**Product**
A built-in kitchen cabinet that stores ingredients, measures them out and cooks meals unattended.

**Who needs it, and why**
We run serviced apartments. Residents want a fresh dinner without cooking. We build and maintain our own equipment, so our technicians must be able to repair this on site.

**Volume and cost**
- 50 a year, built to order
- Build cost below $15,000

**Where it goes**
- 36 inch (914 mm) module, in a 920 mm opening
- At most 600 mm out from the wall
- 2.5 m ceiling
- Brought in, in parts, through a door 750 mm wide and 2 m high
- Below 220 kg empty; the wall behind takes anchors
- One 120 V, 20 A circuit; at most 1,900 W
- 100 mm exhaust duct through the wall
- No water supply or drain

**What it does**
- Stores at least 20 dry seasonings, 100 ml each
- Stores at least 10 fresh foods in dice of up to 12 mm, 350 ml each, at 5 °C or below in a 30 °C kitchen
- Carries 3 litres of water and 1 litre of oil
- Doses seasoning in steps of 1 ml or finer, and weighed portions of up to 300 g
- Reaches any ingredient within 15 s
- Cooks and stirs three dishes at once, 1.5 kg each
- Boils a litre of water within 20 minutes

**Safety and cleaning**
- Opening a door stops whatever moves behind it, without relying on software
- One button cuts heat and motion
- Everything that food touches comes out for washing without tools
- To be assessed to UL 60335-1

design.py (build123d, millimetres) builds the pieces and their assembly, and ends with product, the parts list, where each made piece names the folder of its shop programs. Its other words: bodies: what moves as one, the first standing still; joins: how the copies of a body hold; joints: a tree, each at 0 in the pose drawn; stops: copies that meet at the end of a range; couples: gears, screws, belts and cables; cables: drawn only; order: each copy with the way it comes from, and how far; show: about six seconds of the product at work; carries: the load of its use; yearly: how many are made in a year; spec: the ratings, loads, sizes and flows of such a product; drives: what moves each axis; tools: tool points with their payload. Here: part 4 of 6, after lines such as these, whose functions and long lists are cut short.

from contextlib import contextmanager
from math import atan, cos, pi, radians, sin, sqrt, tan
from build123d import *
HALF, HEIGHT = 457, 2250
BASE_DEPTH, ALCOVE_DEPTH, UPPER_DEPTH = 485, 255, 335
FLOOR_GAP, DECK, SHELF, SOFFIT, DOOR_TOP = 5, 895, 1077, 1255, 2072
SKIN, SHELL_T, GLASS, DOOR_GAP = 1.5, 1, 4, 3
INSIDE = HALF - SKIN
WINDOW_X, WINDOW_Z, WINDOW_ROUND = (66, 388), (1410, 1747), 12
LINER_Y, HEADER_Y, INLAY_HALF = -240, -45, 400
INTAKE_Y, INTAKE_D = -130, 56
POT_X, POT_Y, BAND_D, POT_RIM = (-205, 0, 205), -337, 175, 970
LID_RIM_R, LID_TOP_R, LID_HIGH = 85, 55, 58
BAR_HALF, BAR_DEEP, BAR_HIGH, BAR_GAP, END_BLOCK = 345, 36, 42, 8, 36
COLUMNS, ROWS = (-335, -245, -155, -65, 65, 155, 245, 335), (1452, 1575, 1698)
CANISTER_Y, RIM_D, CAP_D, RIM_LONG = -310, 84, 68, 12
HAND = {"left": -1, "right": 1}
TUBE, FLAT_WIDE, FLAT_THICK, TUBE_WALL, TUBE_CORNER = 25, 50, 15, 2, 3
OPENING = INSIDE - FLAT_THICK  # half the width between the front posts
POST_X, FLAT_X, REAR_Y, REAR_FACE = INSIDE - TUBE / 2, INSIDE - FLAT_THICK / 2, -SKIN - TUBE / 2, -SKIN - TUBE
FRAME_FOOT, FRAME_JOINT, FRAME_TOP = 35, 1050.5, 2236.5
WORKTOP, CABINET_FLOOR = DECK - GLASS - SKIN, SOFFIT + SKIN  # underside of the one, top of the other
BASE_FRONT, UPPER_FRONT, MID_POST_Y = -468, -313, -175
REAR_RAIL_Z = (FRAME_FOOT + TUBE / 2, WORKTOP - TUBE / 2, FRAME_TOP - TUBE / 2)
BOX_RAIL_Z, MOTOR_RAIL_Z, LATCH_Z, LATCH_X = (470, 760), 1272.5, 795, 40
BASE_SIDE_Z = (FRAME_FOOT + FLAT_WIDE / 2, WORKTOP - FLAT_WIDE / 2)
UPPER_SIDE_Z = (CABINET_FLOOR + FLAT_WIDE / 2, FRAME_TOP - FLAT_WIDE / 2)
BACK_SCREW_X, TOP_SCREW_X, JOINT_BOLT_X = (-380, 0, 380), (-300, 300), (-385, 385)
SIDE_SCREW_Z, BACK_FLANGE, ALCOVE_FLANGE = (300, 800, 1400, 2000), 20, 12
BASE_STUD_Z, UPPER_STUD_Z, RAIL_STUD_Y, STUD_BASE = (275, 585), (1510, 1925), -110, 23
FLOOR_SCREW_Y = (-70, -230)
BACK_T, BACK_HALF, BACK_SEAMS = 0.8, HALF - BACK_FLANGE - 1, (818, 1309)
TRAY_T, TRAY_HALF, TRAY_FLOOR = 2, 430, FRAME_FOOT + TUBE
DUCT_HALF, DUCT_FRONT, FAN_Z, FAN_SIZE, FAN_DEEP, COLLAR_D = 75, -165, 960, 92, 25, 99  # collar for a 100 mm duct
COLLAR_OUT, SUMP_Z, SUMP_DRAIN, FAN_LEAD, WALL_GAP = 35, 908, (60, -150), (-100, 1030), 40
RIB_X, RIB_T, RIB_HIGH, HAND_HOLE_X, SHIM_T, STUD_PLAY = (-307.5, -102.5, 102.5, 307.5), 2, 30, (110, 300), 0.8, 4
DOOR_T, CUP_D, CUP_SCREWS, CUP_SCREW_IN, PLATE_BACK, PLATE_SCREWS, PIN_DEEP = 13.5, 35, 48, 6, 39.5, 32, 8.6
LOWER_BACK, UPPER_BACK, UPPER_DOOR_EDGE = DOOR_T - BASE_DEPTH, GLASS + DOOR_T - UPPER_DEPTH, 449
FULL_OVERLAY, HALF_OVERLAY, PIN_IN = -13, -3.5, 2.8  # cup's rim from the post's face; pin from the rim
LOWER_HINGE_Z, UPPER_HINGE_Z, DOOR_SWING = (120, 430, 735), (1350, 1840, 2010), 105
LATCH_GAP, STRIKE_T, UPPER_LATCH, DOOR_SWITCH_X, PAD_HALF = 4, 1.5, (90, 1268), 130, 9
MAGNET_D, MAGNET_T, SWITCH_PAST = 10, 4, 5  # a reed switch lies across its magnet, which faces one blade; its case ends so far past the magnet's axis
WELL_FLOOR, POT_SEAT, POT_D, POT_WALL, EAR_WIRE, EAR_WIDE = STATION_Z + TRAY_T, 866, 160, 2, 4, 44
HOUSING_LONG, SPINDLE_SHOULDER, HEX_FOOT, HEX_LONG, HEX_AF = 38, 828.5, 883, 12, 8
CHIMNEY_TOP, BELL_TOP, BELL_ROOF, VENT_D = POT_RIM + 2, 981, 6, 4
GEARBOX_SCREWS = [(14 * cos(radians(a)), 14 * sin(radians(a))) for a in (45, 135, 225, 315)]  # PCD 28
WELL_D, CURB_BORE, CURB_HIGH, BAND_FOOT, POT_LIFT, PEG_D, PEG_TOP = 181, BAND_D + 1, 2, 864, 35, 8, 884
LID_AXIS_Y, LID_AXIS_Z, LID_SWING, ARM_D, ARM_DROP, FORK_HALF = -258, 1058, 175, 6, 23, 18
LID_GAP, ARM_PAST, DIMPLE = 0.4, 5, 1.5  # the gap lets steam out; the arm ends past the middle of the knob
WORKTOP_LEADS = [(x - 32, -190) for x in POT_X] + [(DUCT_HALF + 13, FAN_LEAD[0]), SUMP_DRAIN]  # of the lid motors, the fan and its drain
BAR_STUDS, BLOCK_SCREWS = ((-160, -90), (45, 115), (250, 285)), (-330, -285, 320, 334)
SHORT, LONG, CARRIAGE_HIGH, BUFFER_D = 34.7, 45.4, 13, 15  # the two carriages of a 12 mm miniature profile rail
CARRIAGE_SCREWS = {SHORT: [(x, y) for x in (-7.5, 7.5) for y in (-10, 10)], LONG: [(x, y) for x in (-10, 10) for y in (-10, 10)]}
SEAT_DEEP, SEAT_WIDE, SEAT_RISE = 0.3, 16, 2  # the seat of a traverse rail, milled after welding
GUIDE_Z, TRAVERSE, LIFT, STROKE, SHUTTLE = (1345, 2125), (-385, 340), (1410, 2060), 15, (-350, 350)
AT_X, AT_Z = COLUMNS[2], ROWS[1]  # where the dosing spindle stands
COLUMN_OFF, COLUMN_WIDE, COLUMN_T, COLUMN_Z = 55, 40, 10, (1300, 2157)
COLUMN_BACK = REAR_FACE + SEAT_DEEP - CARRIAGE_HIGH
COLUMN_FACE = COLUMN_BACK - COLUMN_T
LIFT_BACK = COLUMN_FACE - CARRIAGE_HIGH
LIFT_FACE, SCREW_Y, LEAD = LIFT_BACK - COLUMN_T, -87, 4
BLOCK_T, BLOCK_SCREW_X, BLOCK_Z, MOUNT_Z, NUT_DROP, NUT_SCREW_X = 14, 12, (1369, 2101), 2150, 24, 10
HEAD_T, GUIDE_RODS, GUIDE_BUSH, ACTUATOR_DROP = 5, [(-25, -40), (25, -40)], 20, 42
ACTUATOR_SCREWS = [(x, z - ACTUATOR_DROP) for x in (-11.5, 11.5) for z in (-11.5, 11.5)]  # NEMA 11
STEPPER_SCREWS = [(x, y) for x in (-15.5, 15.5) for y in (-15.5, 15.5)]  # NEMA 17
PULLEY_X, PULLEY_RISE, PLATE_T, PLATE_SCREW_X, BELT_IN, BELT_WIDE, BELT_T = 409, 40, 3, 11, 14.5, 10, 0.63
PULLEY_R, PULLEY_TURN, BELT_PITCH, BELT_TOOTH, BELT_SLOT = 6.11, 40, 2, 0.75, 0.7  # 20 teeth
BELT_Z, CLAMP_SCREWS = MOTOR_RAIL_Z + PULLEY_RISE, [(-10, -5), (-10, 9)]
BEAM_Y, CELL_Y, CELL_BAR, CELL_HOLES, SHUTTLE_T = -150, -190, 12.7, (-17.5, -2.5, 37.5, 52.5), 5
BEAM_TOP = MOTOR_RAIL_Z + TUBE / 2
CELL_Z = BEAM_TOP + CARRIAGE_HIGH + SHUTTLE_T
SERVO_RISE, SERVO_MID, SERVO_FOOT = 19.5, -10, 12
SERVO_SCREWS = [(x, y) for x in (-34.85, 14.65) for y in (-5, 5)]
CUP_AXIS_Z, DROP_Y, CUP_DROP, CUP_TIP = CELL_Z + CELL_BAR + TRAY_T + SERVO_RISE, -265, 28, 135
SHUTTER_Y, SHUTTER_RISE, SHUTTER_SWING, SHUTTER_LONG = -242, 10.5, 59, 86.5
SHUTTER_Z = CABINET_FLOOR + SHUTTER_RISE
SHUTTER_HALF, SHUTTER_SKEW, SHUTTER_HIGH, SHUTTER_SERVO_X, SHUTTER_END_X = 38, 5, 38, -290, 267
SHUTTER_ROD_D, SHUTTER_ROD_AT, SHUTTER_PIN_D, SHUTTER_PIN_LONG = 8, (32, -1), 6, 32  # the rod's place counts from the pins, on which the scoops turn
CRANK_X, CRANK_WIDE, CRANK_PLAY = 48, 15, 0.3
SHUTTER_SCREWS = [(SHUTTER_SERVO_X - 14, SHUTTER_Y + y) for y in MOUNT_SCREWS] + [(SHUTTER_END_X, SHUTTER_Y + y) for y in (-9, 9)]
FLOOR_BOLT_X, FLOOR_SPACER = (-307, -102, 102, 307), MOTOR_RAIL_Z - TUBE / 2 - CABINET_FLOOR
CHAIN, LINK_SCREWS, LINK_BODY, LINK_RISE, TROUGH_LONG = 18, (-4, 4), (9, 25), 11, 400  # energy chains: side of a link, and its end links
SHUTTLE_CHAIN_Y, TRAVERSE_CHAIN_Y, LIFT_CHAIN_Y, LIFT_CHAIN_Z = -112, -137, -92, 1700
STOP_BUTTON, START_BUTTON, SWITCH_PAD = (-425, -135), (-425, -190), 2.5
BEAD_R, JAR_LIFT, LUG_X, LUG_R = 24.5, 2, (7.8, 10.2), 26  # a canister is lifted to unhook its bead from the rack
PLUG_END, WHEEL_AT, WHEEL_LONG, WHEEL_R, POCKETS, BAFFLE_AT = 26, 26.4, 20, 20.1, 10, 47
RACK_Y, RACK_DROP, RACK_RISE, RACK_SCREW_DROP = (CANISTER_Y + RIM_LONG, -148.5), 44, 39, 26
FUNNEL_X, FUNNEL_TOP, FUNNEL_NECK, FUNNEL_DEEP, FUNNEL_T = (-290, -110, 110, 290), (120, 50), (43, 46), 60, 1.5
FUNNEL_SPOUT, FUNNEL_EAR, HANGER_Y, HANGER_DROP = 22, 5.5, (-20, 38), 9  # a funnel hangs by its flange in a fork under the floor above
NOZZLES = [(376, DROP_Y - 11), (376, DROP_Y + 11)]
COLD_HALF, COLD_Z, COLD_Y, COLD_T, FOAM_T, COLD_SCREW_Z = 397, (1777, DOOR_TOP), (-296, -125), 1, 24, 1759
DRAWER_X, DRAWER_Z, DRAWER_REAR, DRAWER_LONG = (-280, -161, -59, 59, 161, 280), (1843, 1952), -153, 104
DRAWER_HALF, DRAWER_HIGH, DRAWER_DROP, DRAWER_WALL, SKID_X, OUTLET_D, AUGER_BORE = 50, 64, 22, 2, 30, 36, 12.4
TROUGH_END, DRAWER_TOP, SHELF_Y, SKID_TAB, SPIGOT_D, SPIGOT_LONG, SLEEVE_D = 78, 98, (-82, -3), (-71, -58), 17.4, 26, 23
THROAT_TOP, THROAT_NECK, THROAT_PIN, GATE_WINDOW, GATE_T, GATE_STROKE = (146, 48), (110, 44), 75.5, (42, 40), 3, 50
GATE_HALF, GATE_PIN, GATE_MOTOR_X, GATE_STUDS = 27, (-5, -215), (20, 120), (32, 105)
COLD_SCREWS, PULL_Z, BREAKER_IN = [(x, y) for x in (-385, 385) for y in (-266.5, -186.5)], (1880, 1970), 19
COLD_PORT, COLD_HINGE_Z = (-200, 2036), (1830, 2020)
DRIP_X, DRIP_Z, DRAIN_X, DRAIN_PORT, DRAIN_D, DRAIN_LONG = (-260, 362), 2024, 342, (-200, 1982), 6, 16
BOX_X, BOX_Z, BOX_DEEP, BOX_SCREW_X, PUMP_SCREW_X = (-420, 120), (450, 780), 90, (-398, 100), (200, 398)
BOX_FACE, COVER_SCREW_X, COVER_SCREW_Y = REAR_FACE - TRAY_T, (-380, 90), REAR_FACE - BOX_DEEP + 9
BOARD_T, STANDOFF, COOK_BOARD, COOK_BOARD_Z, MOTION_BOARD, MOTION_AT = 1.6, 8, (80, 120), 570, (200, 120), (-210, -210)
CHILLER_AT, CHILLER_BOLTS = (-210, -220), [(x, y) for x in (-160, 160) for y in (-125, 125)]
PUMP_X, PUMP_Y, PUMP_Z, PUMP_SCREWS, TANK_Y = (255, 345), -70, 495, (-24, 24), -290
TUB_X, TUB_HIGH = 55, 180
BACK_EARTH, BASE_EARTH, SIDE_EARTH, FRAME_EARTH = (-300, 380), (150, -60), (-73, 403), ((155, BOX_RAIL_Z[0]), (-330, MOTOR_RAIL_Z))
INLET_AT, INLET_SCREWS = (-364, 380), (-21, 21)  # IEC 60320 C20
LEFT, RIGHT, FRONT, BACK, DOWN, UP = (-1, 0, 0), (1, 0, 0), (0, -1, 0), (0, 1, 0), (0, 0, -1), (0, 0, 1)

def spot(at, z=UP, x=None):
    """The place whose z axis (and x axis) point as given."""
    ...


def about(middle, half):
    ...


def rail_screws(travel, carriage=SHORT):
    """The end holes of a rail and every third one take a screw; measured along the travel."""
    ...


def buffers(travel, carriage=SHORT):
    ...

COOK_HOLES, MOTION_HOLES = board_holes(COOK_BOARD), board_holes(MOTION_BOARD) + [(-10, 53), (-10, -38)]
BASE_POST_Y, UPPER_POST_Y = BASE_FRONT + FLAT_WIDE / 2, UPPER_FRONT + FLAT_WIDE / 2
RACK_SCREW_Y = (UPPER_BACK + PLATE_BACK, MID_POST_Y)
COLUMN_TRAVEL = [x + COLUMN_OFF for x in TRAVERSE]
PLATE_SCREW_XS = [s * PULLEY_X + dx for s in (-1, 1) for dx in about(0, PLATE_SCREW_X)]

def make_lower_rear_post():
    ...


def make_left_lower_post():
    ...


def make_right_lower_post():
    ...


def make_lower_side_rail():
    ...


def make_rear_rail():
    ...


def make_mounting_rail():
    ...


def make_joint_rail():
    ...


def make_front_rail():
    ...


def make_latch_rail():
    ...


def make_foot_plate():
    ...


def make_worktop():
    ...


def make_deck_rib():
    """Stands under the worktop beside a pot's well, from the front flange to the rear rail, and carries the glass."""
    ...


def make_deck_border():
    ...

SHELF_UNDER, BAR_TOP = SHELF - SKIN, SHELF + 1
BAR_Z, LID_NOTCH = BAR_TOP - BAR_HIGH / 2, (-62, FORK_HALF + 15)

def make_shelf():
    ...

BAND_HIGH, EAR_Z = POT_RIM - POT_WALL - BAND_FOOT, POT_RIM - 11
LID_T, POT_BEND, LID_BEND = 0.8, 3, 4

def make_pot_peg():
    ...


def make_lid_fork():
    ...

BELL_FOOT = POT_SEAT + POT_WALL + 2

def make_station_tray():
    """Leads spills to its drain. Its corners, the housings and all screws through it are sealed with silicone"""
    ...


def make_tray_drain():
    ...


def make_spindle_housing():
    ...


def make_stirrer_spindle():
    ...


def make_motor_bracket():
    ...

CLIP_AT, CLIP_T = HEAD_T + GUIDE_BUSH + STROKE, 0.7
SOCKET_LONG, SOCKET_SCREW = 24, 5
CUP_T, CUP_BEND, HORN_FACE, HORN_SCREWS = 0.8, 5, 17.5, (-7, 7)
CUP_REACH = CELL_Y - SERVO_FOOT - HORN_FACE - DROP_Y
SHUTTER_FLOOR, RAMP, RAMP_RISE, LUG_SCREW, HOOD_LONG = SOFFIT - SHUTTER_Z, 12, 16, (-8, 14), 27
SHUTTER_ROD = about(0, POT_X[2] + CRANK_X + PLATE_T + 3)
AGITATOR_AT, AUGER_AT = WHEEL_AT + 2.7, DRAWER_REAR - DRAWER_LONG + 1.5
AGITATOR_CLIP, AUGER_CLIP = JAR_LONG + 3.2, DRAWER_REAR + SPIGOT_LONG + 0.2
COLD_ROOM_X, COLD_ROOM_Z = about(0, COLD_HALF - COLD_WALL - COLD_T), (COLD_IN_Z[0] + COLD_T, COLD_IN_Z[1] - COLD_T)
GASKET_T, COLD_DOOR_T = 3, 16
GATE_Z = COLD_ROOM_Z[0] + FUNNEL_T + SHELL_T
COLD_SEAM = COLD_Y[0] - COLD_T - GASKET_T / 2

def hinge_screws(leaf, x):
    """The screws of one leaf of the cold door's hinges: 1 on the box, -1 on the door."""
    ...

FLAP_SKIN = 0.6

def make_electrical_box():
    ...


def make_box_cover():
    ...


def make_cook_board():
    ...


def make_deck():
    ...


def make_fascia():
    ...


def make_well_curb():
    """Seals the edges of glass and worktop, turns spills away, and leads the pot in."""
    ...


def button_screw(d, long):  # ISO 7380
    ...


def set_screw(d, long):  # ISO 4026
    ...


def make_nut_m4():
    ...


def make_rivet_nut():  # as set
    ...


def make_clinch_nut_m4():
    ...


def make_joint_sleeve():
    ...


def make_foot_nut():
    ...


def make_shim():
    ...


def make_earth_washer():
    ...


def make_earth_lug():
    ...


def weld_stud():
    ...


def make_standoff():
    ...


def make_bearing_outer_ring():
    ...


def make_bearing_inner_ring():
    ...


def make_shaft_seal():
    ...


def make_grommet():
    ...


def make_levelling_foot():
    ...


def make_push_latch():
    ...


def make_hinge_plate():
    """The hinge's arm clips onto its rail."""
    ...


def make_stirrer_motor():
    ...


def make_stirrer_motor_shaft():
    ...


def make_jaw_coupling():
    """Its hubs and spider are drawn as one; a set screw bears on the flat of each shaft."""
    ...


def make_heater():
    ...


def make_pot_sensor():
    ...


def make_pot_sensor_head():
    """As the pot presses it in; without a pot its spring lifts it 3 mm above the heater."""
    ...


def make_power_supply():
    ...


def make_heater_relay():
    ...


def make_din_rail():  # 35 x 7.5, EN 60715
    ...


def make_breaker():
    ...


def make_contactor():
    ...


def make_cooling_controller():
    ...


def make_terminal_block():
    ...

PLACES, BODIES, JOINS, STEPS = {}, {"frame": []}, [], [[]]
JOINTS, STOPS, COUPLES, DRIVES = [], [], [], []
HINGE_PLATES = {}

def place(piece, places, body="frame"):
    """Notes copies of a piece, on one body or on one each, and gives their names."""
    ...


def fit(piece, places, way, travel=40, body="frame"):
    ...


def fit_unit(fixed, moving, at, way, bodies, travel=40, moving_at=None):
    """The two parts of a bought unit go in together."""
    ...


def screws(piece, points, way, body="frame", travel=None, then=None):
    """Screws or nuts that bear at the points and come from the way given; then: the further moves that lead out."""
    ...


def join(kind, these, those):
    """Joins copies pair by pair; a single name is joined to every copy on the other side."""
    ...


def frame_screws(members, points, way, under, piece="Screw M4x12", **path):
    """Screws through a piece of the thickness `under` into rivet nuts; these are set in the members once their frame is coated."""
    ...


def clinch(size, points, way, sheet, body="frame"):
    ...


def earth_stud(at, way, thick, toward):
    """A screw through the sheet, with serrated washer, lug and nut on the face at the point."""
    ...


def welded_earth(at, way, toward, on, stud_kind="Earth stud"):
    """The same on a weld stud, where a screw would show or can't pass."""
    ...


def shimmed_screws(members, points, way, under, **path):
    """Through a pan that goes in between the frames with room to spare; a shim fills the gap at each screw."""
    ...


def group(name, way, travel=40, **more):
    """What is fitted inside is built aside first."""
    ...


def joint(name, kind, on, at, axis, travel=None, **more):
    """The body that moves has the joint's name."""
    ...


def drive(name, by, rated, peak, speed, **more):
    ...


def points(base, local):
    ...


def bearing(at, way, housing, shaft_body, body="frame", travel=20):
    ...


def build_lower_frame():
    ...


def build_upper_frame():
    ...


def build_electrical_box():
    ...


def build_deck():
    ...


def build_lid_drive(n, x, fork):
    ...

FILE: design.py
def build_console(deck):
    with group("console", [(0, 0, 5), (0, -68, 0), (0, 0, 200)]):
        shelf = fit("Shelf", [Pos()], UP)  # spot welded, like all laps of the console
        forks = fit("Lid fork", [Pos(x, LID_AXIS_Y, LID_AXIS_Z) for x in POT_X], DOWN)
        header = fit("Header", [Pos()], BACK)
        liner = fit("Liner", [Pos()], FRONT, 60)
        join("weld", shelf, forks + header + liner)
        pocket = fit("Fan pocket", [Pos()], FRONT)
        with group("extractor duct", DOWN, 200):
            duct = fit("Extractor duct", [Pos(0, 0, WORKTOP + SKIN)], UP)
            sump = fit("Duct floor", [Pos(0, 0, SUMP_Z)], DOWN)
            join("weld", sump, duct + fit("Drain stub", [Pos(*SUMP_DRAIN, SUMP_Z + SHELL_T)], DOWN))
        join("weld", header, pocket + duct + sump + fit("Exhaust collar", [spot((0, HEADER_Y + SKIN, FAN_Z), BACK)], BACK))
        join("press", fit("Worktop grommet", [spot((DUCT_HALF, *FAN_LEAD), LEFT)], RIGHT, 10), duct)
        join("rests", fit("Fan", [spot((0, HEADER_Y - 0.2, FAN_Z), FRONT)], UP, 170), pocket)
        join("rests", fit("Shelf inlay", [Pos(0, 0, SHELF)], UP), shelf)  # lies between bar and header, and round the intake ring
        intake = fit("Intake ring", [Pos(0, INTAKE_Y, SHELF)], UP)
        join("rests", intake, shelf)
        fit("Stop button", [spot((*STOP_BUTTON, SHELF), DOWN)], UP)
        fit("Stop contacts", [spot((*STOP_BUTTON, SHELF_UNDER), DOWN)], DOWN)
        fit("Start button", [spot((*START_BUTTON, SHELF), DOWN)], UP)
        fit("Start contacts", [spot((*START_BUTTON, SHELF_UNDER), DOWN)], DOWN)
        join("rests", fit("Grease filter", [Pos(0, INTAKE_Y, SHELF - 10)], UP), intake)
        for n, (x, fork) in enumerate(zip(POT_X, forks), 1):
            build_lid_drive(n, x, fork)
        for n, (piece, x, studs) in enumerate(zip(("Long bar cover", "Long bar cover", "Short bar cover"), POT_X, BAR_STUDS), 1):
            with group(f"bar cover {n}", FRONT, 50):
                cover = fit(piece, [Pos(x + BAR_GAP / 2, LINER_Y, BAR_Z)], FRONT)
                seats = [spot((at, LINER_Y - BAR_DEEP + 1, BAR_Z), BACK) for at in studs]
                join("weld", fit("Bar stud", seats, BACK), cover)
                fit("Bar spacer", seats, BACK, 50)
            screws("Nut M5", [(at, LINER_Y + SKIN, BAR_Z) for at in studs], BACK, travel=30)
        fit("Long bar end", [Pos(0, LINER_Y, BAR_Z)], FRONT, 50)
        fit("Short bar end", [Pos(0, LINER_Y, BAR_Z)], FRONT, 50)
        screws("Tapping screw 3.5x9.5", [(x, LINER_Y + SKIN, BAR_Z) for x in BLOCK_SCREWS], BACK, travel=35)
    frame_screws("Rear rail-2", [(x, REAR_Y, WORKTOP + 2 * SKIN) for x in TOP_SCREW_X], UP, 2 * SKIN)
    join("glue", liner, deck)
    join("press", fit("Worktop grommet", [Pos(*at, WORKTOP) for at in WORKTOP_LEADS], DOWN, 70), "Worktop-1")


def build_sides():
    studs = [(BASE_POST_Y, z) for z in BASE_STUD_Z] + [(UPPER_POST_Y, z) for z in UPPER_STUD_Z] + [(RAIL_STUD_Y, z) for z in BASE_SIDE_Z + UPPER_SIDE_Z]
    for hand, s in HAND.items():
        inward = (-s, 0, 0)
        with group(f"{hand} side", (s, 0, 0)):
            panel = fit(f"{hand.title()} side", [Pos()], UP)
            seats = [spot((s * INSIDE, y, z), inward) for y, z in studs]
            join("glue", fit("Side stud", seats, inward), panel)  # leaves no mark outside
            fit("Side spacer", seats, inward)
            welded_earth((s * INSIDE, *SIDE_EARTH), inward, UP, panel, "Earth pad")  # spot welded before the panel is brushed
        for y, z in studs:
            fit("Side washer", [spot((s * OPENING, y, z), inward)], inward, 12)
            screws("Nut M5", [(s * (OPENING - 1.2), y, z)], inward, travel=12)
    for storey, levels in (("Lower", SIDE_SCREW_Z[:2]), ("Upper", SIDE_SCREW_Z[2:])):
        frame_screws([f"{storey} rear post-{n}" for n in (1, 2)], [(x, 0, z) for z in levels for x in about(0, POST_X)], BACK, SKIN)


def build_base():
    floor = TRAY_FLOOR + TRAY_T
    tray = fit("Base tray", [Pos()], FRONT, 500)
    earth_stud((*BASE_EARTH, floor), UP, TRAY_T, LEFT)
    frame_screws(["Rear rail-1", "Front rail-1"], [(x, y, floor) for x in TOP_SCREW_X for y in (REAR_Y, BASE_FRONT + TUBE / 2)], UP, TRAY_T, travel=40)
    lifted_in = [(0, 0, 25), (0, -450, 0)]
    fit("Condensing unit", [Pos(*CHILLER_AT, floor)], lifted_in)
    bolts = [(CHILLER_AT[0] + x, CHILLER_AT[1] + y) for x, y in CHILLER_BOLTS]
    screws("Cap screw M8x16", [(*at, floor + 3) for at in bolts], UP, travel=65, then=[(0, -450, 0)])
    screws("Nut M8", [(*at, TRAY_FLOOR) for at in bolts], DOWN, travel=15)
    with group("pump bracket", FRONT):
        clinch(3, [(x + dx, PUMP_Y, PUMP_Z - TRAY_T) for x in PUMP_X for dx in PUMP_SCREWS], DOWN, fit("Pump bracket", [Pos()], FRONT))
    frame_screws("Mounting rail-1", [(x, BOX_FACE, BOX_RAIL_Z[0]) for x in PUMP_SCREW_X], FRONT, TRAY_T)
    fit("Pump", [Pos(x, PUMP_Y, PUMP_Z) for x in PUMP_X], UP, 50)
    screws("Screw M3x8", [(x + dx, PUMP_Y, PUMP_Z + 3) for x in PUMP_X for dx in PUMP_SCREWS], UP)
    join("glue", fit("Leak sensor", [Pos(*LEAK_AT, floor)], UP), tray)
    join("rests", fit("Reservoir", [Pos(x, TANK_Y, floor) for x in TANK_X], lifted_in) + fit("Waste tub", [Pos(TUB_X, TANK_Y, floor)], lifted_in), tray)


def bolt_servo(servo, way, body):
    screws("Screw M4x8", points(servo, [(x, y, 2.5) for x, y in SERVO_SCREWS]), way, body)
    screws("Nut M4", points(servo, [(x, y, -TRAY_T) for x, y in SERVO_SCREWS]), tuple(-Vector(way)), body, 30)


def chain_trough(x, y, z, on):
    """An energy chain starts at x, in the middle of its travel, and lies to the left in its trough."""
    trough = fit("Chain trough", [Pos(x, y, z)], UP, 25)
    join("glue", trough, on + fit("Chain end", [spot((x, y, z + SHELL_T), UP, LEFT)], UP))


def chain_end(at, way, toward, body):
    seat = spot(at, way, toward)
    fit("Chain end", [seat], way, 30, body)
    screws("Screw M3x6", points(seat, [(x, 0, 2) for x in LINK_SCREWS]), way, body)


def wall_seat(x, s, out):
    """The plane of a shutter's side wall, so far outside of its inner face; its z axis points to the right."""
    skew = radians(s * SHUTTER_SKEW)
    return spot((x + s * SHUTTER_HALF, SHUTTER_Y, SHUTTER_Z), (cos(skew), -sin(skew), 0), (sin(skew), cos(skew), 0)) * Pos(0, 0, s * out)


def on_shutter_axis(x):
    return spot((x, SHUTTER_Y, SHUTTER_Z), RIGHT)


def build_shutter_crank(x, s, rod):
    """Pin, crank and lug at one wall of a scoop; TIG welds, dressed flush inside the scoop. Gives the pin."""
    with group(f"shutter crank at {x + s * CRANK_X}", RIGHT, 600):
        pin = fit("Shutter pin", [on_shutter_axis(x + s * (SHUTTER_HALF - TRAY_T) - SHUTTER_PIN_LONG * (s < 0))], UP, body="shutters")
        crank = fit("Shutter crank", [on_shutter_axis(x + s * CRANK_X - PLATE_T * (s < 0))], (s, 0, 0), body="shutters")
        join("weld", pin, crank + fit("Shutter lug", [wall_seat(x, s, -TRAY_T * (s > 0))], (-s, 0, 0), body="shutters"))
    join("weld", crank, rod)
    return pin[0]


def build_cabinet_floor():
    servo = on_shutter_axis(SHUTTER_SERVO_X)
    floor = fit("Cabinet floor", [Pos()], FRONT, 320)
    for n, s in enumerate((-1, 1), 1):
        frame_screws(f"Upper side rail-{n}", [(s * FLAT_X, y, SOFFIT) for y in FLOOR_SCREW_Y], DOWN, SKIN, then=[(-s * 30, 0, 0)])
    fit("Floor spacer", [Pos(x, BEAM_Y, CABINET_FLOOR) for x in FLOOR_BOLT_X], FRONT, 25)
    frame_screws("Shuttle beam-1", [(x, BEAM_Y, SOFFIT) for x in FLOOR_BOLT_X], DOWN, SKIN + FLOOR_SPACER, "Screw M4x16")
    with group("shutter rod", [(0, 0, 25), (0, -120, 0)]):
        rod = fit("Shutter rod", [Pos(0, *SHUTTER_ROD_AT) * on_shutter_axis(SHUTTER_ROD[0])], UP, body="shutters")
        pins = [build_shutter_crank(x, s, rod) for x in POT_X for s in (-1, 1)]
        coupling = fit("Servo coupling", [servo], LEFT, body="shutters")
    fit("Shutter bearing", [on_shutter_axis(SHUTTER_END_X)], RIGHT)
    with group("shutter servo", LEFT, 10):
        fit("Shutter mount", [servo], UP)
        by = fit_unit("Servo", "Servo spline", servo, RIGHT, ("frame", "shutters"))
        screws("Tapping screw 3.5x9.5", points(servo, [(x, y, 2.5) for x, y in SERVO_SCREWS]), RIGHT)
    join("clamp", coupling, pins[:1] + by[1:])
    screws("Tapping screw 3.5x9.5", [(*at, SOFFIT) for at in SHUTTER_SCREWS], DOWN)
    for n, x in enumerate(POT_X, 1):
        with group(f"shutter {n}", [(0, -55, -55)]):
            plate = fit("Shutter", [Pos(x, SHUTTER_Y, SHUTTER_Z)], UP, body="shutters")
            walls = fit("Shutter wall", [wall_seat(x, s, SHELL_T * (s < 0)) for s in (-1, 1)], UP, body="shutters")
            join("weld", plate, walls)
            join("weld", fit("Shutter hood", [Pos(x, SHUTTER_Y, SHUTTER_Z)], UP, body="shutters"), walls)
        for s in (-1, 1):
            seat = wall_seat(x, s, SHELL_T)
            screws("Shutter screw", points(seat, [(*LUG_SCREW, 0)]), tuple(Plane(seat).z_dir * s), "shutters", 6, [(0, 0, 60)])
    join("glue", fit("Door switch", [spot((s * (DOOR_SWITCH_X - SWITCH_PAST), DOOR_SWITCH_Y, CABINET_FLOOR + 4), (s, 0, 0)) for s in (-1, 1)], UP), floor)
    latches = [(x, UPPER_FRONT, UPPER_LATCH[1]) for x in about(0, UPPER_LATCH[0])]
    holders = fit("Latch holder", [Pos(at) for at in latches], UP)
    join("glue", holders, floor)
    join("press", fit("Push latch", [spot(at, FRONT) for at in latches], FRONT, 50), holders)
    chain_trough(0, SHUTTLE_CHAIN_Y, CABINET_FLOOR, floor)
    joint("shutters", "hinge", "frame", (0, SHUTTER_Y, SHUTTER_Z), RIGHT, (0, SHUTTER_SWING))
    drive("shutters", by, 0.7, 2, 90)


def build_guide(name, seat, way, travel, at, bodies, long=SHORT, sunk=0):
    """A profile rail between two buffers; the seat's x axis runs along it. Gives carriage and buffers."""
    bed = seat * Pos(0, 0, -sunk)
    _, carriage = fit_unit(f"{name} rail", f"{name} carriage", bed * Pos(sum(travel) / 2, 0, 0), way, bodies, moving_at=bed * Pos(at, 0, 0))
    screws("Cap screw M3x10", points(bed, [(x, 0, 3.5) for x in rail_screws(travel, long)]), way, bodies[0], 30)
    ends = fit("Buffer", [seat * Pos(x, 0, 0) for x in buffers(travel, long)], way, 10, bodies[0])
    return carriage, ends


def limits(name, travel, carriage, ends):
    STOPS.extend({"joint": name, "at": at, "between": [carriage, end]} for at, end in zip(travel, ends))


def build_belt_drive(name, rail, face, s):
    """Motor, idler and belt on a rail's face; the motor is at the end s, and stands out the way s in y."""
    out, inward, motor, idler = (0, s, 0), (0, -s, 0), f"{name} motor", f"{name} idler"
    x, plate, lowered_in = s * PULLEY_X, face + s * PLATE_T, [(0, s * 34, 0), (0, 0, 100)]
    with group(motor, lowered_in):
        fit("Motor plate", [spot((x, face, BELT_Z), out, (-s, 0, 0))], UP)
        by = fit_unit("Belt motor", "Belt motor shaft", spot((x, plate, BELT_Z), inward, UP), out, ("frame", motor))
        screws("Screw M3x6", [(x + dx, face, BELT_Z + dz) for dx, dz in STEPPER_SCREWS], inward)
        pulley_on = fit("Belt pulley", [spot((x, face - s, BELT_Z), inward, UP)], inward, body=motor)
        screws("Set screw M3x5", [(x, face - s * 4.5, BELT_Z + 7)], UP, motor)
    with group(idler, lowered_in):
        fit("Idler plate", [spot((-x, face, BELT_Z), out, (-s, 0, 0))], UP)
        _, wheel = fit_unit("Idler stud", "Idler wheel", spot((-x, face, BELT_Z), inward), inward, ("frame", idler))
        screws("Nut M5", [(-x, plate, BELT_Z)], out, travel=10)
    for pair, aside in ((PLATE_SCREW_XS[:2], 45), (PLATE_SCREW_XS[2:], -45)):
        frame_screws(rail, [(at, plate, MOTOR_RAIL_Z) for at in pair], out, PLATE_T, travel=30, then=[(aside, 0, 0), (0, 0, 100)])
    band = place("Long belt", [spot((0, face - s * BELT_IN, BELT_Z), FRONT)])  # an open length with both ends in the clamp
    STEPS[-1].append({"put": band, "in_place": "wound"})
    joint(motor, "hinge", "frame", (x, face, BELT_Z), BACK)
    joint(idler, "hinge", "frame", (-x, face, BELT_Z), BACK)
    COUPLES.append({"follows": idler, "drive": motor, "between": [wheel] + pulley_on, "belt": band[0]})
    return by, {"follows": motor, "drive": name, "ratio": -s * 360 / PULLEY_TURN, "between": pulley_on, "belt": band[0]}


def build_shuttle():
    carriage, ends = build_guide("Shuttle", Pos(0, BEAM_Y, BEAM_TOP), UP, SHUTTLE, 0, ("frame", "shuttle"))
    joint("shuttle", "slide", "frame", (0, BEAM_Y, BEAM_TOP), RIGHT, SHUTTLE)
    limits("shuttle", SHUTTLE, carriage, ends)
    servo, horn = spot((0, CELL_Y - SERVO_FOOT, CUP_AXIS_Z), FRONT), DROP_Y + CUP_REACH
    with group("scale", UP):
        fit("Shuttle plate", [Pos(0, BEAM_Y, CELL_Z - SHUTTLE_T)], UP, body="shuttle")
        fit("Load cell", [Pos(0, CELL_Y, CELL_Z)], UP, body="shuttle")
        screws("Screw M4x12", [(x, CELL_Y, CELL_Z - SHUTTLE_T) for x in CELL_HOLES[2:]], DOWN, "shuttle")
        fit("Cell spacer", [Pos(0, CELL_Y, CELL_Z + CELL_BAR)], UP, body="shuttle")
        fit("Servo bracket", [servo], UP, body="shuttle")
        screws("Screw M4x12", [(x, CELL_Y, CELL_Z + CELL_BAR + 2 * TRAY_T) for x in CELL_HOLES[:2]], UP, "shuttle")
        tipper = fit_unit("Servo", "Servo spline", servo, FRONT, ("shuttle", "tip"))
        bolt_servo(servo, FRONT, "shuttle")
        join("press", fit("Servo horn", [servo], FRONT, body="tip"), tipper[1])  # a 25-tooth spline under the middle screw
        fit("Cup holder", [Pos(0, horn, CUP_AXIS_Z)], FRONT, body="tip")
        screws("Screw M3x6", [(x, horn - SKIN, CUP_AXIS_Z) for x in HORN_SCREWS], FRONT, "tip")
        screws("Screw M3x8", [(0, horn - SKIN, CUP_AXIS_Z)], FRONT, "tip")
    screws("Screw M3x8", [(x, BEAM_Y + y, CELL_Z) for x, y in CARRIAGE_SCREWS[SHORT] if y > 0], UP, "shuttle")
    clamp = fit("Shuttle clamp", [Pos(0, BEAM_Y, CELL_Z)], UP, body="shuttle")
    screws("Screw M3x16", [(x, BEAM_Y + y, CELL_Z + 8) for x, y in CARRIAGE_SCREWS[SHORT] if y < 0], UP, "shuttle")
    chain_end((0, SHUTTLE_CHAIN_Y, CELL_Z), UP, LEFT, "shuttle")
    by, couple = build_belt_drive("shuttle", "Shuttle beam-1", BEAM_Y + TUBE / 2, 1)
    COUPLES.append({**couple, "between": couple["between"] + clamp})
    drive("shuttle", by, 40, 80, 200)
    join("glue", fit("Proximity switch", [Pos(*SHUTTLE_HOME)], FRONT), "Shuttle beam-1")
    seat = CUP_AXIS_Z - CUP_DROP
    with group("cup", FRONT, 100):
        cup = fit("Cup", [Pos(0, DROP_Y, seat + CUP_T)], UP, body="tip")
        join("weld", fit("Cup stud", [spot((0, DROP_Y, seat), DOWN)], DOWN, body="tip"), cup)
        screws("Cup nut", [(0, DROP_Y, seat - SKIN)], DOWN, "tip", 12)
    joint("tip", "hinge", "shuttle", (0, horn, CUP_AXIS_Z), BACK, (0, CUP_TIP))
    drive("tip", tipper, 0.7, 2, 90)


def build_dosing_head():
    face = LIFT_FACE - 1 - HEAD_T
    head, back = spot((AT_X, face, AT_Z), FRONT), spot((AT_X, face + HEAD_T, AT_Z), FRONT)
    plate = fit("Lift plate", [spot((AT_X, LIFT_FACE, AT_Z), FRONT)], FRONT, body="lift")
    bushes = fit("Guide bush", [spot((AT_X + x, LIFT_FACE - 1, AT_Z + z), BACK) for x, z in GUIDE_RODS], FRONT, body="lift")
    join("press", bushes, plate)
    pusher = fit_unit("Actuator", "Actuator rod", spot((AT_X, LIFT_BACK, AT_Z - ACTUATOR_DROP), FRONT), BACK, ("lift", "couple"))
    screws("Cap screw M2.5x10", [(AT_X + x, LIFT_FACE + 3, AT_Z + z) for x, z in ACTUATOR_SCREWS], FRONT, "lift")
    fit("Nut block", [Pos(COLUMN_X, SCREW_Y, AT_Z - NUT_DROP)], FRONT, body="lift")
    screws("Screw M4x16", [(x, LIFT_BACK, AT_Z - NUT_DROP) for x in about(COLUMN_X, NUT_SCREW_X)], BACK, "lift")
    with group("spindle head", FRONT, 60):
        carrier = fit("Head plate", [head], FRONT, body="couple")
        join("press", fit("Guide rod", [spot((AT_X + x, face, AT_Z + z), BACK) for x, z in GUIDE_RODS], FRONT, body="couple"), carrier)
        by = fit_unit("Dosing motor", "Dosing motor shaft", back, BACK, ("couple", "spindle"), moving_at=back * Rot(0, 0, 90))
        screws("Screw M3x10", points(head, [(x, y, 0) for x, y in GEARBOX_SCREWS]), FRONT, "couple")
        fit("Drive socket", [head * Pos(0, 0, 2.5)], FRONT, body="spindle")
        screws("Set screw M4x5", points(head, [(0, 8, 2.5 + SOCKET_SCREW)]), UP, "spindle")
    screws("Screw M3x10", [(AT_X, face, AT_Z - ACTUATOR_DROP)], FRONT, "couple")
    seats = [spot((AT_X + x, face + CLIP_AT, AT_Z + z), BACK, UP) for x, z in GUIDE_RODS]
    clips = fit("Rod clip", seats, DOWN, 12, "couple")
    join("snap", clips, ["Guide rod-1", "Guide rod-2"])
    joint("couple", "slide", "lift", (AT_X, LIFT_FACE, AT_Z - ACTUATOR_DROP), FRONT, (0, STROKE))
    STOPS.extend([{"joint": "couple", "at": 0, "between": carrier + bushes[:1]}, {"joint": "couple", "at": STROKE, "between": clips[:1] + bushes[:1]}])
    joint("spindle", "hinge", "couple", (AT_X, face, AT_Z), BACK)
    # Its driver is trimmed to 10 N, and the spindle creeps while it closes: the rotor's tapered nose enters at any angle and turns into phase.
    drive("couple", pusher, 25, 50, 20, brake=True)  # there is no brake: its screw locks itself
    drive("spindle", by, 1.5, 1.5, 360)  # its driver limits the current to what the rotors bear


def build_selector():
    guides = [build_guide("Traverse", spot((0, REAR_FACE, z), FRONT), FRONT, COLUMN_TRAVEL, COLUMN_X, ("frame", "traverse"), LONG, SEAT_DEEP) for z in GUIDE_Z]
    across, upward = [x - AT_X for x in TRAVERSE], [z - AT_Z for z in LIFT]
    joint("traverse", "slide", "frame", (COLUMN_X, REAR_FACE, GUIDE_Z[0]), RIGHT, across)
    limits("traverse", across, *guides[0])
    seat = spot((COLUMN_X, COLUMN_FACE, 0), FRONT, UP)
    column = fit("Column", [seat], FRONT, body="traverse")
    screws("Cap screw M3x10", [(COLUMN_X + x, COLUMN_FACE + 3.2, at + z) for at in GUIDE_Z for x, z in CARRIAGE_SCREWS[LONG]], FRONT, "traverse")
    clamp = fit("Traverse clamp", [Pos(COLUMN_X, COLUMN_BACK, BELT_Z)], BACK, body="traverse")
    screws("Tapping screw 3.5x19", [(COLUMN_X + x, COLUMN_FACE, BELT_Z + z) for x, z in CLAMP_SCREWS], FRONT, "traverse")
    by, couple = build_belt_drive("traverse", "Mounting rail-3", REAR_FACE, -1)
    COUPLES.append({**couple, "between": couple["between"] + clamp})
    drive("traverse", by, 40, 80, 250)
    joint("lift", "slide", "traverse", (COLUMN_X, COLUMN_FACE, AT_Z), UP, upward)
    limits("lift", upward, *build_guide("Lift", seat, FRONT, LIFT, AT_Z, ("traverse", "lift")))
    with group("dosing head", FRONT, 80):
        build_dosing_head()
    screws("Cap screw M3x10", [(COLUMN_X + x, LIFT_FACE + 3.2, AT_Z + z) for z, x in CARRIAGE_SCREWS[SHORT]], FRONT, "lift")

    def from_behind(z):
        screws("Screw M4x16", [(x, COLUMN_BACK, z) for x in about(COLUMN_X, BLOCK_SCREW_X)], BACK, "traverse")

    def screw_bearing(z, turn, way):
        at = Pos(COLUMN_X, SCREW_Y, z) * Rot(0, turn, 0)
        with group(f"screw bearing at {z}", UP if turn else FRONT):
            inner = bearing(at, way, fit("Bearing block", [at], UP, body="traverse"), "lift screw", "traverse")
        from_behind(z)
        return inner

    lower, nut_top = screw_bearing(BLOCK_Z[0], 0, UP), AT_Z - NUT_DROP + BLOCK_T / 2
    screw, brass = fit_unit("Lift screw", "Lift nut", Pos(COLUMN_X, SCREW_Y, 0), UP, ("lift screw", "lift"), 250, Pos(COLUMN_X, SCREW_Y, nut_top))
    screws("Screw M3x10", [(x, SCREW_Y, nut_top + 4) for x in about(COLUMN_X, NUT_SCREW_X + 0.5)], UP, "lift")
    join("press", screw, [lower, screw_bearing(BLOCK_Z[1], 180, DOWN)])
    coupling = fit("Lift coupling", [Pos(COLUMN_X, SCREW_Y, BLOCK_Z[1] + 15)], UP, body="lift screw")
    with group("lift motor", UP):
        fit("Lift motor mount", [Pos(COLUMN_X, SCREW_Y, MOUNT_Z)], UP, body="traverse")
        by = fit_unit("Lift motor", "Lift motor shaft", spot((COLUMN_X, SCREW_Y, MOUNT_Z + COLUMN_T / 2), DOWN), UP, ("traverse", "lift screw"))
        screws("Screw M3x14", [(COLUMN_X + x, SCREW_Y + y, MOUNT_Z - COLUMN_T / 2) for x, y in STEPPER_SCREWS], DOWN, "traverse")
    from_behind(MOUNT_Z)
    join("clamp", coupling, [screw, by[1]])
    chain_end((COLUMN_X, TRAVERSE_CHAIN_Y, MOUNT_Z + COLUMN_T / 2), UP, LEFT, "traverse")
    chain_end((COLUMN_X + COLUMN_WIDE / 2, COLUMN_FACE + COLUMN_T / 2, LIFT_CHAIN_Z), RIGHT, UP, "traverse")
    chain_end((COLUMN_X + COLUMN_WIDE / 2, LIFT_CHAIN_Y, AT_Z - NUT_DROP), RIGHT, UP, "lift")
    joint("lift screw", "hinge", "traverse", (COLUMN_X, SCREW_Y, BLOCK_Z[0]), UP)
    COUPLES.append({"follows": "lift screw", "drive": "lift", "ratio": -360 / LEAD, "between": [screw, brass], "unit": True})
    drive("lift", by, 100, 200, 60, brake=True)
    join("glue", fit("Proximity switch", [Pos(*LIFT_HOME)], RIGHT, body="traverse"), column)
    pad = fit("Switch pad", [Pos(*TRAVERSE_HOME[:2], GUIDE_Z[0] + TUBE / 2)], UP)
    join("glue", pad, ["Guide beam-1"] + fit("Proximity switch", [spot(TRAVERSE_HOME, FRONT) * Pos(0, 0, -8)], UP))


def post_screws(z, s, inset):
    """The front and the middle post on one side, the places of two screws, and the way that these come from."""
    return [f"{'Left' if s < 0 else 'Right'} upper post-1", f"Middle post-{1 if s < 0 else 2}"], [(s * (OPENING - inset), y, z) for y in RACK_SCREW_Y], (-s, 0, 0)


def funnel_hangers(z, floor):
    """Gives each funnel's place under a floor, and its hanger."""
    hangers = fit("Funnel hanger", [Pos(x, DROP_Y, z) for x in FUNNEL_X], DOWN)
    join("glue", hangers, floor)
    return [(Pos(x, DROP_Y, z - HANGER_DROP), hanger) for x, hanger in zip(FUNNEL_X, hangers)]


def build_racks(hangers):
    racks = []
    for n, z in enumerate(ROWS, 1):
        with group(f"rack {n}", FRONT, 200):
            racks += fit("Rack", [Pos(0, 0, z)], UP)
            if z > ROWS[0]:  # the lowest row doses straight into the cup
                hangers = hangers + funnel_hangers(z - RACK_DROP, racks[-1])
        for s in (-1, 1):
            keyhole = [(0, 0, RACK_SCREW_DROP), (0, -200, 0)]
            shimmed_screws(*post_screws(z - RACK_SCREW_DROP, s, SHIM_T + SKIN), SKIN, travel=OPENING - COLUMNS[-1], then=keyhole)
        if z == ROWS[0]:
            fit("Nozzle", [Pos(x, y, z - RACK_DROP + SKIN) for x, y in NOZZLES], [(0, 0, 100), (0, -150, 0)])
            screws("Nut M5", [(x, y, z - RACK_DROP) for x, y in NOZZLES], DOWN, travel=15)
    for at, hanger in hangers:  # as the cook slides them in after washing
        join("rests", fit("Funnel", [at], [(0, 0, 3), (0, -120, 0)]), hanger)
    return racks


def build_canisters(racks):
    seats = [spot((x, CANISTER_Y, z), BACK) for z in ROWS for x in COLUMNS]
    dosers = [f"doser {n}" for n in range(1, len(seats) + 1)]
    for n, (doser, seat) in enumerate(zip(dosers, seats)):
        with group(f"canister {n + 1}", [(0, 0, JAR_LIFT), (0, -200, 0)]):
            jar = fit("Canister jar", [seat], FRONT, 200)
            agitator = fit("Agitator", [seat * Pos(0, 0, AGITATOR_AT)], FRONT, 210, doser)
            join("snap", fit("Auger clip", [seat * Pos(0, 0, AGITATOR_CLIP)], LEFT, 15, doser), agitator)
            fit("Baffle", [seat * Pos(0, 0, BAFFLE_AT)], FRONT, 60)
            fit("Dosing wheel", [seat * Pos(0, 0, WHEEL_AT)], FRONT, 60, doser)
            fit("Canister rim", [seat], FRONT)
            join("snap", fit("Canister cap", [seat], FRONT), jar)
            join("press", fit("Fill plug", [seat], UP, 15), jar)
        join("rests", jar, racks[n // len(COLUMNS)])
        joint(doser, "hinge", "frame", tuple(seat.position), BACK)


def build_gate(liner, studs):
    seats = [Pos(x, DROP_Y, COLD_ROOM_Z[0]) for x in FUNNEL_X]
    join("glue", fit("Throat lining", seats, UP, 40), liner)
    throats = fit("Floor throat", seats, [(0, 0, 30), (0, -100, 0)])
    join("rests", throats, liner)
    by = fit_unit("Gate actuator", "Gate actuator rod", Pos(0, GATE_PIN[1], COLD_ROOM_Z[0]), UP, ("frame", "gate"))
    screws("Nut M4", [(*at, COLD_ROOM_Z[0] + 2) for at in studs], UP, travel=15)
    frame = fit("Valve frame", [Pos(0, DROP_Y, GATE_Z - SHELL_T)], [(0, 0, 10), (0, -100, 0)])
    join("rests", frame, throats)
    gate = fit("Chute valve", [Pos(0, DROP_Y, GATE_Z)], [(0, 0, 10), (0, -100, 0)], body="gate")
    join("rests", gate, by[1])
    joint("gate", "slide", "frame", (GATE_PIN[0], DROP_Y, GATE_Z), LEFT, (0, GATE_STROKE))
    STOPS.extend({"joint": "gate", "at": at, "between": gate + frame} for at in (0, GATE_STROKE))
    drive("gate", by, 12, 22, 25)

def build_drawers(runners):
    shelves = []
    for z, pair in zip(DRAWER_Z, (runners[:2], runners[2:])):
        shelves += fit("Drawer shelf", [Pos(0, DRAWER_REAR, z - DRAWER_DROP)], [(0, 0, 12), (0, -160, 0)])
        join("rests", shelves[-1], pair)
    for n, (shelf, z, x) in enumerate(((shelf, z, x) for shelf, z in zip(shelves, DRAWER_Z) for x in DRAWER_X), 1):
        tilt = {"at": (x, DRAWER_REAR + SPIGOT_LONG / 2, z), "axis": LEFT, "angle": 1.7}  # lifts its tabs out of the shelf
        with group(f"drawer {n}", [(0, -200, 0)], turn=tilt):
            drawer = fit("Drawer", [Pos(x, DRAWER_REAR, z)], UP)
            auger = fit("Auger", [spot((x, AUGER_AT, z), BACK)], FRONT, 160, f"auger {n}")
            join("snap", fit("Auger clip", [spot((x, AUGER_CLIP, z), BACK)], LEFT, 15, f"auger {n}"), auger)
            join("press", fit("Outlet flap", [spot((x, DRAWER_REAR - DRAWER_LONG - FLAP_SKIN, z), BACK)], FRONT), drawer)
        join("rests", drawer, shelf)
        joint(f"auger {n}", "hinge", "frame", (x, DRAWER_REAR, z), BACK)


def build_cold_door():
    seal = COLD_Y[0] - COLD_T
    with group("cold door", FRONT):
        door = fit("Cold door", [Pos()], FRONT, body="cold door")
        clinch(3, hinge_screws(-1, COLD_T - COLD_HALF), RIGHT, door, "cold door")
        join("weld", fit("Cold door pull", [Pos(COLD_HALF, seal - GASKET_T - COLD_DOOR_T, 0)], RIGHT, body="cold door"), door)
        core = fit("Cold door foam", [Pos(0, seal - GASKET_T, 0)], BACK, body="cold door")
        gasket = fit("Cold gasket", [Pos(0, seal, 0)], BACK, body="cold door")
        join("glue", core, door + gasket)
    for z in COLD_HINGE_Z:
        fit_unit("Cold hinge leaf", "Cold hinge flap", Pos(-COLD_HALF, COLD_SEAM, z), LEFT, ("frame", "cold door"), 10)
    for leaf, body in ((1, "frame"), (-1, "cold door")):
        screws("Screw M3x6", hinge_screws(leaf, -COLD_HALF - 1.2), LEFT, body)
    # Shut, the gasket's magnet holds it on the 430 frame
    joint("cold door", "hinge", "frame", (-COLD_HALF - 2.5, COLD_SEAM, sum(COLD_Z) / 2), DOWN, (0, 90), holds_by="hand",
          after={"upper left door": DOOR_SWING, "upper right door": DOOR_SWING})


def build_cold_box():
    """It is finished on the bench, door and all, and then screwed onto its brackets from below. Gives the funnels' hangers under it."""
    middle = sum(RACK_SCREW_Y) / 2
    fit("Cold bracket", [Pos(s * OPENING, middle, COLD_Z[0]) * Rot(0, 0, 90 - 90 * s) for s in (-1, 1)], UP)
    for s in (-1, 1):
        frame_screws(*post_screws(COLD_SCREW_Z, s, TRAY_T), TRAY_T)
    seats, lid = [(MOTION_AT[0] + x, MOTION_AT[1] + y) for x, y in MOTION_HOLES], COLD_Z[1] - COLD_T
    studs = [(x, GATE_PIN[1] + 14.5) for x in GATE_STUDS]
    with group("cold box", FRONT, 220):
        shell = fit("Cold shell", [Pos()], UP)
        join("press", fit("Standoff", [Pos(*at, lid) for at in seats], DOWN, 10), shell)
        clinch(3, hinge_screws(1, COLD_T - COLD_HALF), RIGHT, shell)
        clinch(4, [(*at, COLD_Z[0] + COLD_T) for at in COLD_SCREWS], UP, shell)
        foam = fit("Cold foam", [Pos()], FRONT, 180)
        with group("cold liner", FRONT, 160):
            liner = fit("Cold liner", [Pos()], UP)
            runners = fit("Shelf runner", [Pos(s * COLD_ROOM_X[1], DRAWER_REAR + sum(SHELF_Y) / 2, z - DRAWER_DROP - SKIN) * Rot(0, 0, 90 - 90 * s)
                                           for z in DRAWER_Z for s in (-1, 1)], FRONT, 150)
            join("weld", liner, runners + fit("Gate stud", [Pos(*at, COLD_ROOM_Z[0]) for at in studs], UP))
            join("glue", liner, fit("Evaporator", [Pos(0, -205, COLD_ROOM_Z[1])], DOWN) + fit("Cold fan", [Pos(-300, COLD_PORT[0], COLD_ROOM_Z[1])], DOWN)
                 + fit("Cold probe", [spot(PROBE_AT, RIGHT, UP)], RIGHT))
            with group("drip tray", FRONT, 160):
                drip = fit("Drip tray", [Pos(0, 0, DRIP_Z)], UP)
                join("weld", fit("Drain stub", [Pos(DRAIN_X, DRAIN_PORT[0], DRIP_Z + COLD_T)], DOWN), drip)
            join("weld", drip, liner)
        join("glue", foam, shell + liner + fit("Cold frame", [Pos()], FRONT) + fit("Cold breaker", [Pos()], FRONT))
        for s, port in ((-1, COLD_PORT), (1, COLD_PORT), (1, DRAIN_PORT)):
            join("press", fit("Port sleeve", [spot((s * COLD_HALF, *port), (-s, 0, 0))], (s, 0, 0)), shell)
        join("press", fit("Auger sleeve", [spot((x, COLD_Y[1], z), FRONT) for z in DRAWER_Z for x in DRAWER_X], BACK), shell)
        fit("Motion board", [Pos(*MOTION_AT, lid + STANDOFF)], UP)
        screws("Screw M3x6", [(*at, lid + STANDOFF + BOARD_T) for at in seats], UP)
        join("glue", fit("Computer", [Pos(*COMPUTER_AT, COLD_Z[1])], UP), shell)
        chain_trough(sum(COLUMN_TRAVEL) / 2, TRAVERSE_CHAIN_Y, COLD_Z[1], shell)
        hangers = funnel_hangers(COLD_Z[0], shell)
        build_gate(liner, studs)
        build_drawers(runners)
        build_cold_door()
    screws("Screw M4x8", [(*at, COLD_Z[0] - TRAY_T) for at in COLD_SCREWS], DOWN)
    return hangers


def fit_lights():
    join("glue", fit("Light strip", [spot((s * OPENING, UPPER_FRONT + 8, sum(WINDOW_Z) / 2), (-s, 0, 0), UP) for s in (-1, 1)], FRONT),
         ["Left upper post-1", "Right upper post-1"])


def close_cabinet():
    top = fit("Top", [Pos()], UP, 200)
    seats = [(x, y, FRAME_TOP + SKIN) for x in TOP_SCREW_X for y in (REAR_Y, UPPER_FRONT + TUBE / 2)]
    frame_screws(["Rear rail-3", "Front rail-2"], seats, UP, SKIN, "Black screw M4x12")
    join("glue", fit("Glass strip", [Pos(0, GLASS - UPPER_DEPTH, HEIGHT)], FRONT), top)
    with group("lower back", BACK, 90):
        backs = fit("Lower back", [Pos()], BACK)
        join("glue", fit("Condenser collar", [Pos()], FRONT), backs)
        earth_stud((BACK_EARTH[0], -SKIN, BACK_EARTH[1]), FRONT, BACK_T, UP)
        fit("Mains inlet", [spot((INLET_AT[0], -SKIN, INLET_AT[1]), FRONT)], FRONT)
        screws("Screw M3x8", [(INLET_AT[0] + x, BACK_T - SKIN, INLET_AT[1]) for x in INLET_SCREWS], BACK)
    backs = backs + fit("Middle back", [Pos()], BACK) + fit("Upper back", [Pos()], BACK)
    rails = ("Rear rail-1", "Rear rail-2", "Rear rail-3", "Mounting rail-2", "Mounting rail-3", "Guide beam-1")
    for rail, z in zip(rails, (*REAR_RAIL_Z, BOX_RAIL_Z[1], MOTOR_RAIL_Z, GUIDE_Z[0])):
        frame_screws(rail, [(x, BACK_T - SKIN, z) for x in BACK_SCREW_X], BACK, BACK_T)
    join("glue", fit("Air divider", [Pos()], BACK), backs)


def build_pots():
    for n, x in enumerate(POT_X, 1):
        axis, stirrer, lid = Pos(x, POT_Y, 0), f"stirrer {n}", f"lid {n}"
        with group(f"cooker {n}", [(0, 0, POT_LIFT), (0, -250, 0)]):  # as the cook sets it in
            band = fit("Pot band", [axis * Pos(0, 0, BAND_FOOT)], UP)
            for turn, way in ((0, RIGHT), (180, LEFT)):  # thin stainless wire, which stays cool
                join("weld", fit("Pot ear", [axis * Pos(0, 0, EAR_Z) * Rot(0, 0, turn)], way), band)
            with group(f"pot {n}", UP, 110):
                pot = fit("Pot", [axis * Pos(0, 0, POT_SEAT + POT_WALL)], UP)
                join("weld", pot, fit("Pot chimney", [axis * Pos(0, 0, POT_SEAT)], DOWN, 110))
            join("crimp", pot, band)
            with group(stirrer, UP, 115):
                bell = fit("Stirrer bell", [axis * Pos(0, 0, BELL_FOOT)], UP, body=stirrer)
                stem = fit("Stirrer stem", [axis * Pos(0, 0, HEX_FOOT)], DOWN, 115, stirrer)
                join("weld", bell, stem + fit("Stirrer blade", [axis * Pos(0, 0, BELL_FOOT) * Rot(0, 0, turn) for turn in (0, 180)], DOWN, body=stirrer))
        join("rests", pot + stem, [f"Heater-{n}", f"Stirrer spindle-{n}"])
        screws("Stirrer knob", [(x, POT_Y, BELL_TOP)], UP, stirrer, 8, [(0, -100, 0)])  # lifts the stirrer out before serving
        top = POT_RIM + LID_GAP + LID_HIGH
        with group(lid, [(0, -60, 0), (0, -18, 36), (0, -150, 0)]):  # over the stirrer's knob, and onto its arm
            cover = fit("Lid", [axis * Pos(0, 0, top - LID_T) * Rot(180, 0, 0)], UP, body=lid)
            join("weld", fit("Lid knob", [axis * Pos(0, 0, top)], UP, body=lid), cover)
        screws("Lid screw", [(x + ARM_D / 2 - DIMPLE + 8, POT_Y, LID_AXIS_Z - ARM_DROP)], RIGHT, lid, 10)


def build_door(storey, hand, s):
    lower, body, inward = storey == "lower", f"{storey} {hand} door", (-s, 0, 0)
    back, edge, levels = (LOWER_BACK, FULL_OVERLAY, LOWER_HINGE_Z) if lower else (UPPER_BACK, HALF_OVERLAY, UPPER_HINGE_Z)
    cup_x = OPENING - edge - CUP_D / 2
    with group(body, FRONT, 80):
        leaf = fit(f"{hand.title()} lower door" if lower else f"{hand.title()} door carrier", [Pos()], FRONT, body=body)
        if lower:
            behind, strike = fit("Door core", [Pos(s * 207.5, back, 0)], BACK, body=body), (s * LATCH_X, back, LATCH_Z)
            join("glue", fit("Door magnet", [spot((s * DOOR_SWITCH_X, back, LOWER_SWITCH[1]), BACK)], BACK, body=body), behind)
        else:
            strike = (s * UPPER_LATCH[0], UPPER_FRONT - LATCH_GAP, UPPER_LATCH[1])
            behind = fit("Latch pad", [spot(strike, BACK, (s, 0, 0))], BACK, body=body)
            join("glue", fit("Door magnet", [spot((s * DOOR_SWITCH_X, *strike[1:]), FRONT)], BACK, body=body), behind)
            join("glue", leaf, fit("Door glass", [Pos(s * (UPPER_DOOR_EDGE + DOOR_GAP / 2) / 2, GLASS - UPPER_DEPTH, SOFFIT)], FRONT, body=body))
        join("glue", behind, leaf + fit("Strike", [spot(strike, BACK)], BACK, body=body))
        join("glue", leaf, fit("Hinge block", [spot((s * cup_x, back, z), BACK, inward) for z in levels], BACK, body=body))
        arms = [fit_unit(f"{storey.title()} hinge arm", f"{storey.title()} hinge cup", spot((s * OPENING, back, z), inward), BACK, ("frame", body))[0] for z in levels]
        screws("Screw M4x8", [(s * (cup_x - CUP_SCREW_IN), back + 1.2, z) for at in levels for z in about(at, CUP_SCREWS / 2)], BACK, body)
    join("clamp", arms, HINGE_PLATES[storey, hand])
    joint(body, "hinge", "frame", (s * (OPENING - edge - PIN_IN), back - PIN_DEEP, levels[1]), (0, 0, s), (0, DOOR_SWING), holds_by="hand")


# places of switches and small units
COLUMN_X = AT_X + COLUMN_OFF
DIN_MODULES = {"Breaker": -364, "Contactor": -326, "Cooling controller": -271, "Terminal block": -213}
LEAK_AT, TANK_X, COMPUTER_AT, DOOR_SWITCH_Y = (60, -420), (195, 335), (20, -210), UPPER_FRONT + 8
LOWER_SWITCH = (LOWER_BACK + LATCH_GAP + 8.5, LATCH_Z - TUBE / 2 - SWITCH_PAD - 4)  # y and z, under the latch rail
PROBE_AT = (COLD_ROOM_X[0], -225, 1990)
SHUTTLE_HOME = (SHUTTLE[0] - 23, BEAM_Y - TUBE / 2 - 4, BEAM_TOP - 16.5)
LIFT_HOME = (COLUMN_X + 19.5, COLUMN_FACE - 4, LIFT[0] - 32)  # 2 mm beside the carriage
TRAVERSE_HOME = (COLUMN_TRAVEL[0] - 10, REAR_Y, GUIDE_Z[0] + TUBE / 2 + SWITCH_PAD + 4)  # 1.5 mm over the carriage

build_lower_frame()
build_electrical_box()
build_console(build_deck())
build_upper_frame()
build_sides()
build_base()
build_cabinet_floor()
build_shuttle()
build_selector()
build_canisters(build_racks(build_cold_box()))
fit_lights()
for level in ("lower", "upper"):
    for hand_name, sign in HAND.items():
        build_door(level, hand_name, sign)
close_cabinet()
build_pots()


def copies(piece, shape):
    return [at * shape for at in PLACES[piece]]


if __name__ == "__main__":
    assembly = Compound(children=[
        *copies("Lower rear post", make_lower_rear_post()),  # Lower rear post
        *copies("Rear rail", make_rear_rail()),  # Rear rail
        *copies("Mounting rail", make_mounting_rail()),  # Mounting rail
        *copies("Joint rail", make_joint_rail()),  # Joint rail
        *copies("Lower side rail", make_lower_side_rail()),  # Lower side rail
        *copies("Left lower post", make_left_lower_post()),  # Left lower post
        *copies("Right lower post", make_right_lower_post()),  # Right lower post
        *copies("Front rail", make_front_rail()),  # Front rail
        *copies("Latch rail", make_latch_rail()),  # Latch rail
        *copies("Joint sleeve", make_joint_sleeve()),  # Joint sleeve
        *copies("Foot plate", make_foot_plate()),  # Foot plate
        *copies("Foot nut", make_foot_nut()),  # Foot nut
        *copies("Levelling foot", make_levelling_foot()),  # Levelling foot
        *copies("Push latch", make_push_latch()),  # Push latch
        *copies("Earth stud", weld_stud()),  # Earth stud
        *copies("Earth washer", make_earth_washer()),  # Earth washer
        *copies("Earth lug", make_earth_lug()),  # Earth lug
        *copies("Nut M4", make_nut_m4()),  # Nut M4
        *copies("Hinge plate", make_hinge_plate()),  # Hinge plate
        *copies("Rivet nut", make_rivet_nut()),  # Rivet nut
        *copies("Screw M4x12", button_screw(4, 12)),  # Screw M4x12
        *copies("Electrical box", make_electrical_box()),  # Electrical box
        *copies("Standoff", make_standoff()),  # Standoff
        *copies("Clinch nut M4", make_clinch_nut_m4()),  # Clinch nut M4
        *copies("Power supply", make_power_supply()),  # Power supply
        *copies("Screw M4x6", button_screw(4, 6)),  # Screw M4x6
        *copies("Heater relay", make_heater_relay()),  # Heater relay
        *copies("Screw M4x8", button_screw(4, 8)),  # Screw M4x8
        *copies("DIN rail", make_din_rail()),  # DIN rail
        *copies("Breaker", make_breaker()),  # Breaker
        *copies("Contactor", make_contactor()),  # Contactor
        *copies("Cooling controller", make_cooling_controller()),  # Cooling controller
        *copies("Terminal block", make_terminal_block()),  # Terminal block
        *copies("Cook board", make_cook_board()),  # Cook board
        *copies("Screw M3x6", button_screw(3, 6)),  # Screw M3x6
        *copies("Grommet", make_grommet()),  # Grommet
        *copies("Box cover", make_box_cover()),  # Box cover
        *copies("Station tray", make_station_tray()),  # Station tray
        *copies("Tray drain", make_tray_drain()),  # Tray drain
        *copies("Spindle housing", make_spindle_housing()),  # Spindle housing
        *copies("Bearing outer ring", make_bearing_outer_ring()),  # Bearing outer ring
        *copies("Bearing inner ring", make_bearing_inner_ring()),  # Bearing inner ring
        *copies("Shaft seal", make_shaft_seal()),  # Shaft seal
        *copies("Stirrer spindle", make_stirrer_spindle()),  # Stirrer spindle
        *copies("Jaw coupling", make_jaw_coupling()),  # Jaw coupling
        *copies("Set screw M4x8", set_screw(4, 8)),  # Set screw M4x8
        *copies("Pot sensor", make_pot_sensor()),  # Pot sensor
        *copies("Pot sensor head", make_pot_sensor_head()),  # Pot sensor head
        *copies("Heater", make_heater()),  # Heater
        *copies("Pot peg", make_pot_peg()),  # Pot peg
        *copies("Motor bracket", make_motor_bracket()),  # Motor bracket
        *copies("Stirrer motor", make_stirrer_motor()),  # Stirrer motor
        *copies("Stirrer motor shaft", make_stirrer_motor_shaft()),  # Stirrer motor shaft
        *copies("Screw M3x8", button_screw(3, 8)),  # Screw M3x8
        *copies("Shim", make_shim()),  # Shim
        *copies("Worktop", make_worktop()),  # Worktop
        *copies("Deck rib", make_deck_rib()),  # Deck rib
        *copies("Deck", make_deck()),  # Deck
        *copies("Deck border", make_deck_border()),  # Deck border
        *copies("Fascia", make_fascia()),  # Fascia
        *copies("Well curb", make_well_curb()),  # Well curb
        *copies("Shelf", make_shelf()),  # Shelf
        *copies("Lid fork", make_lid_fork()),  # Lid fork
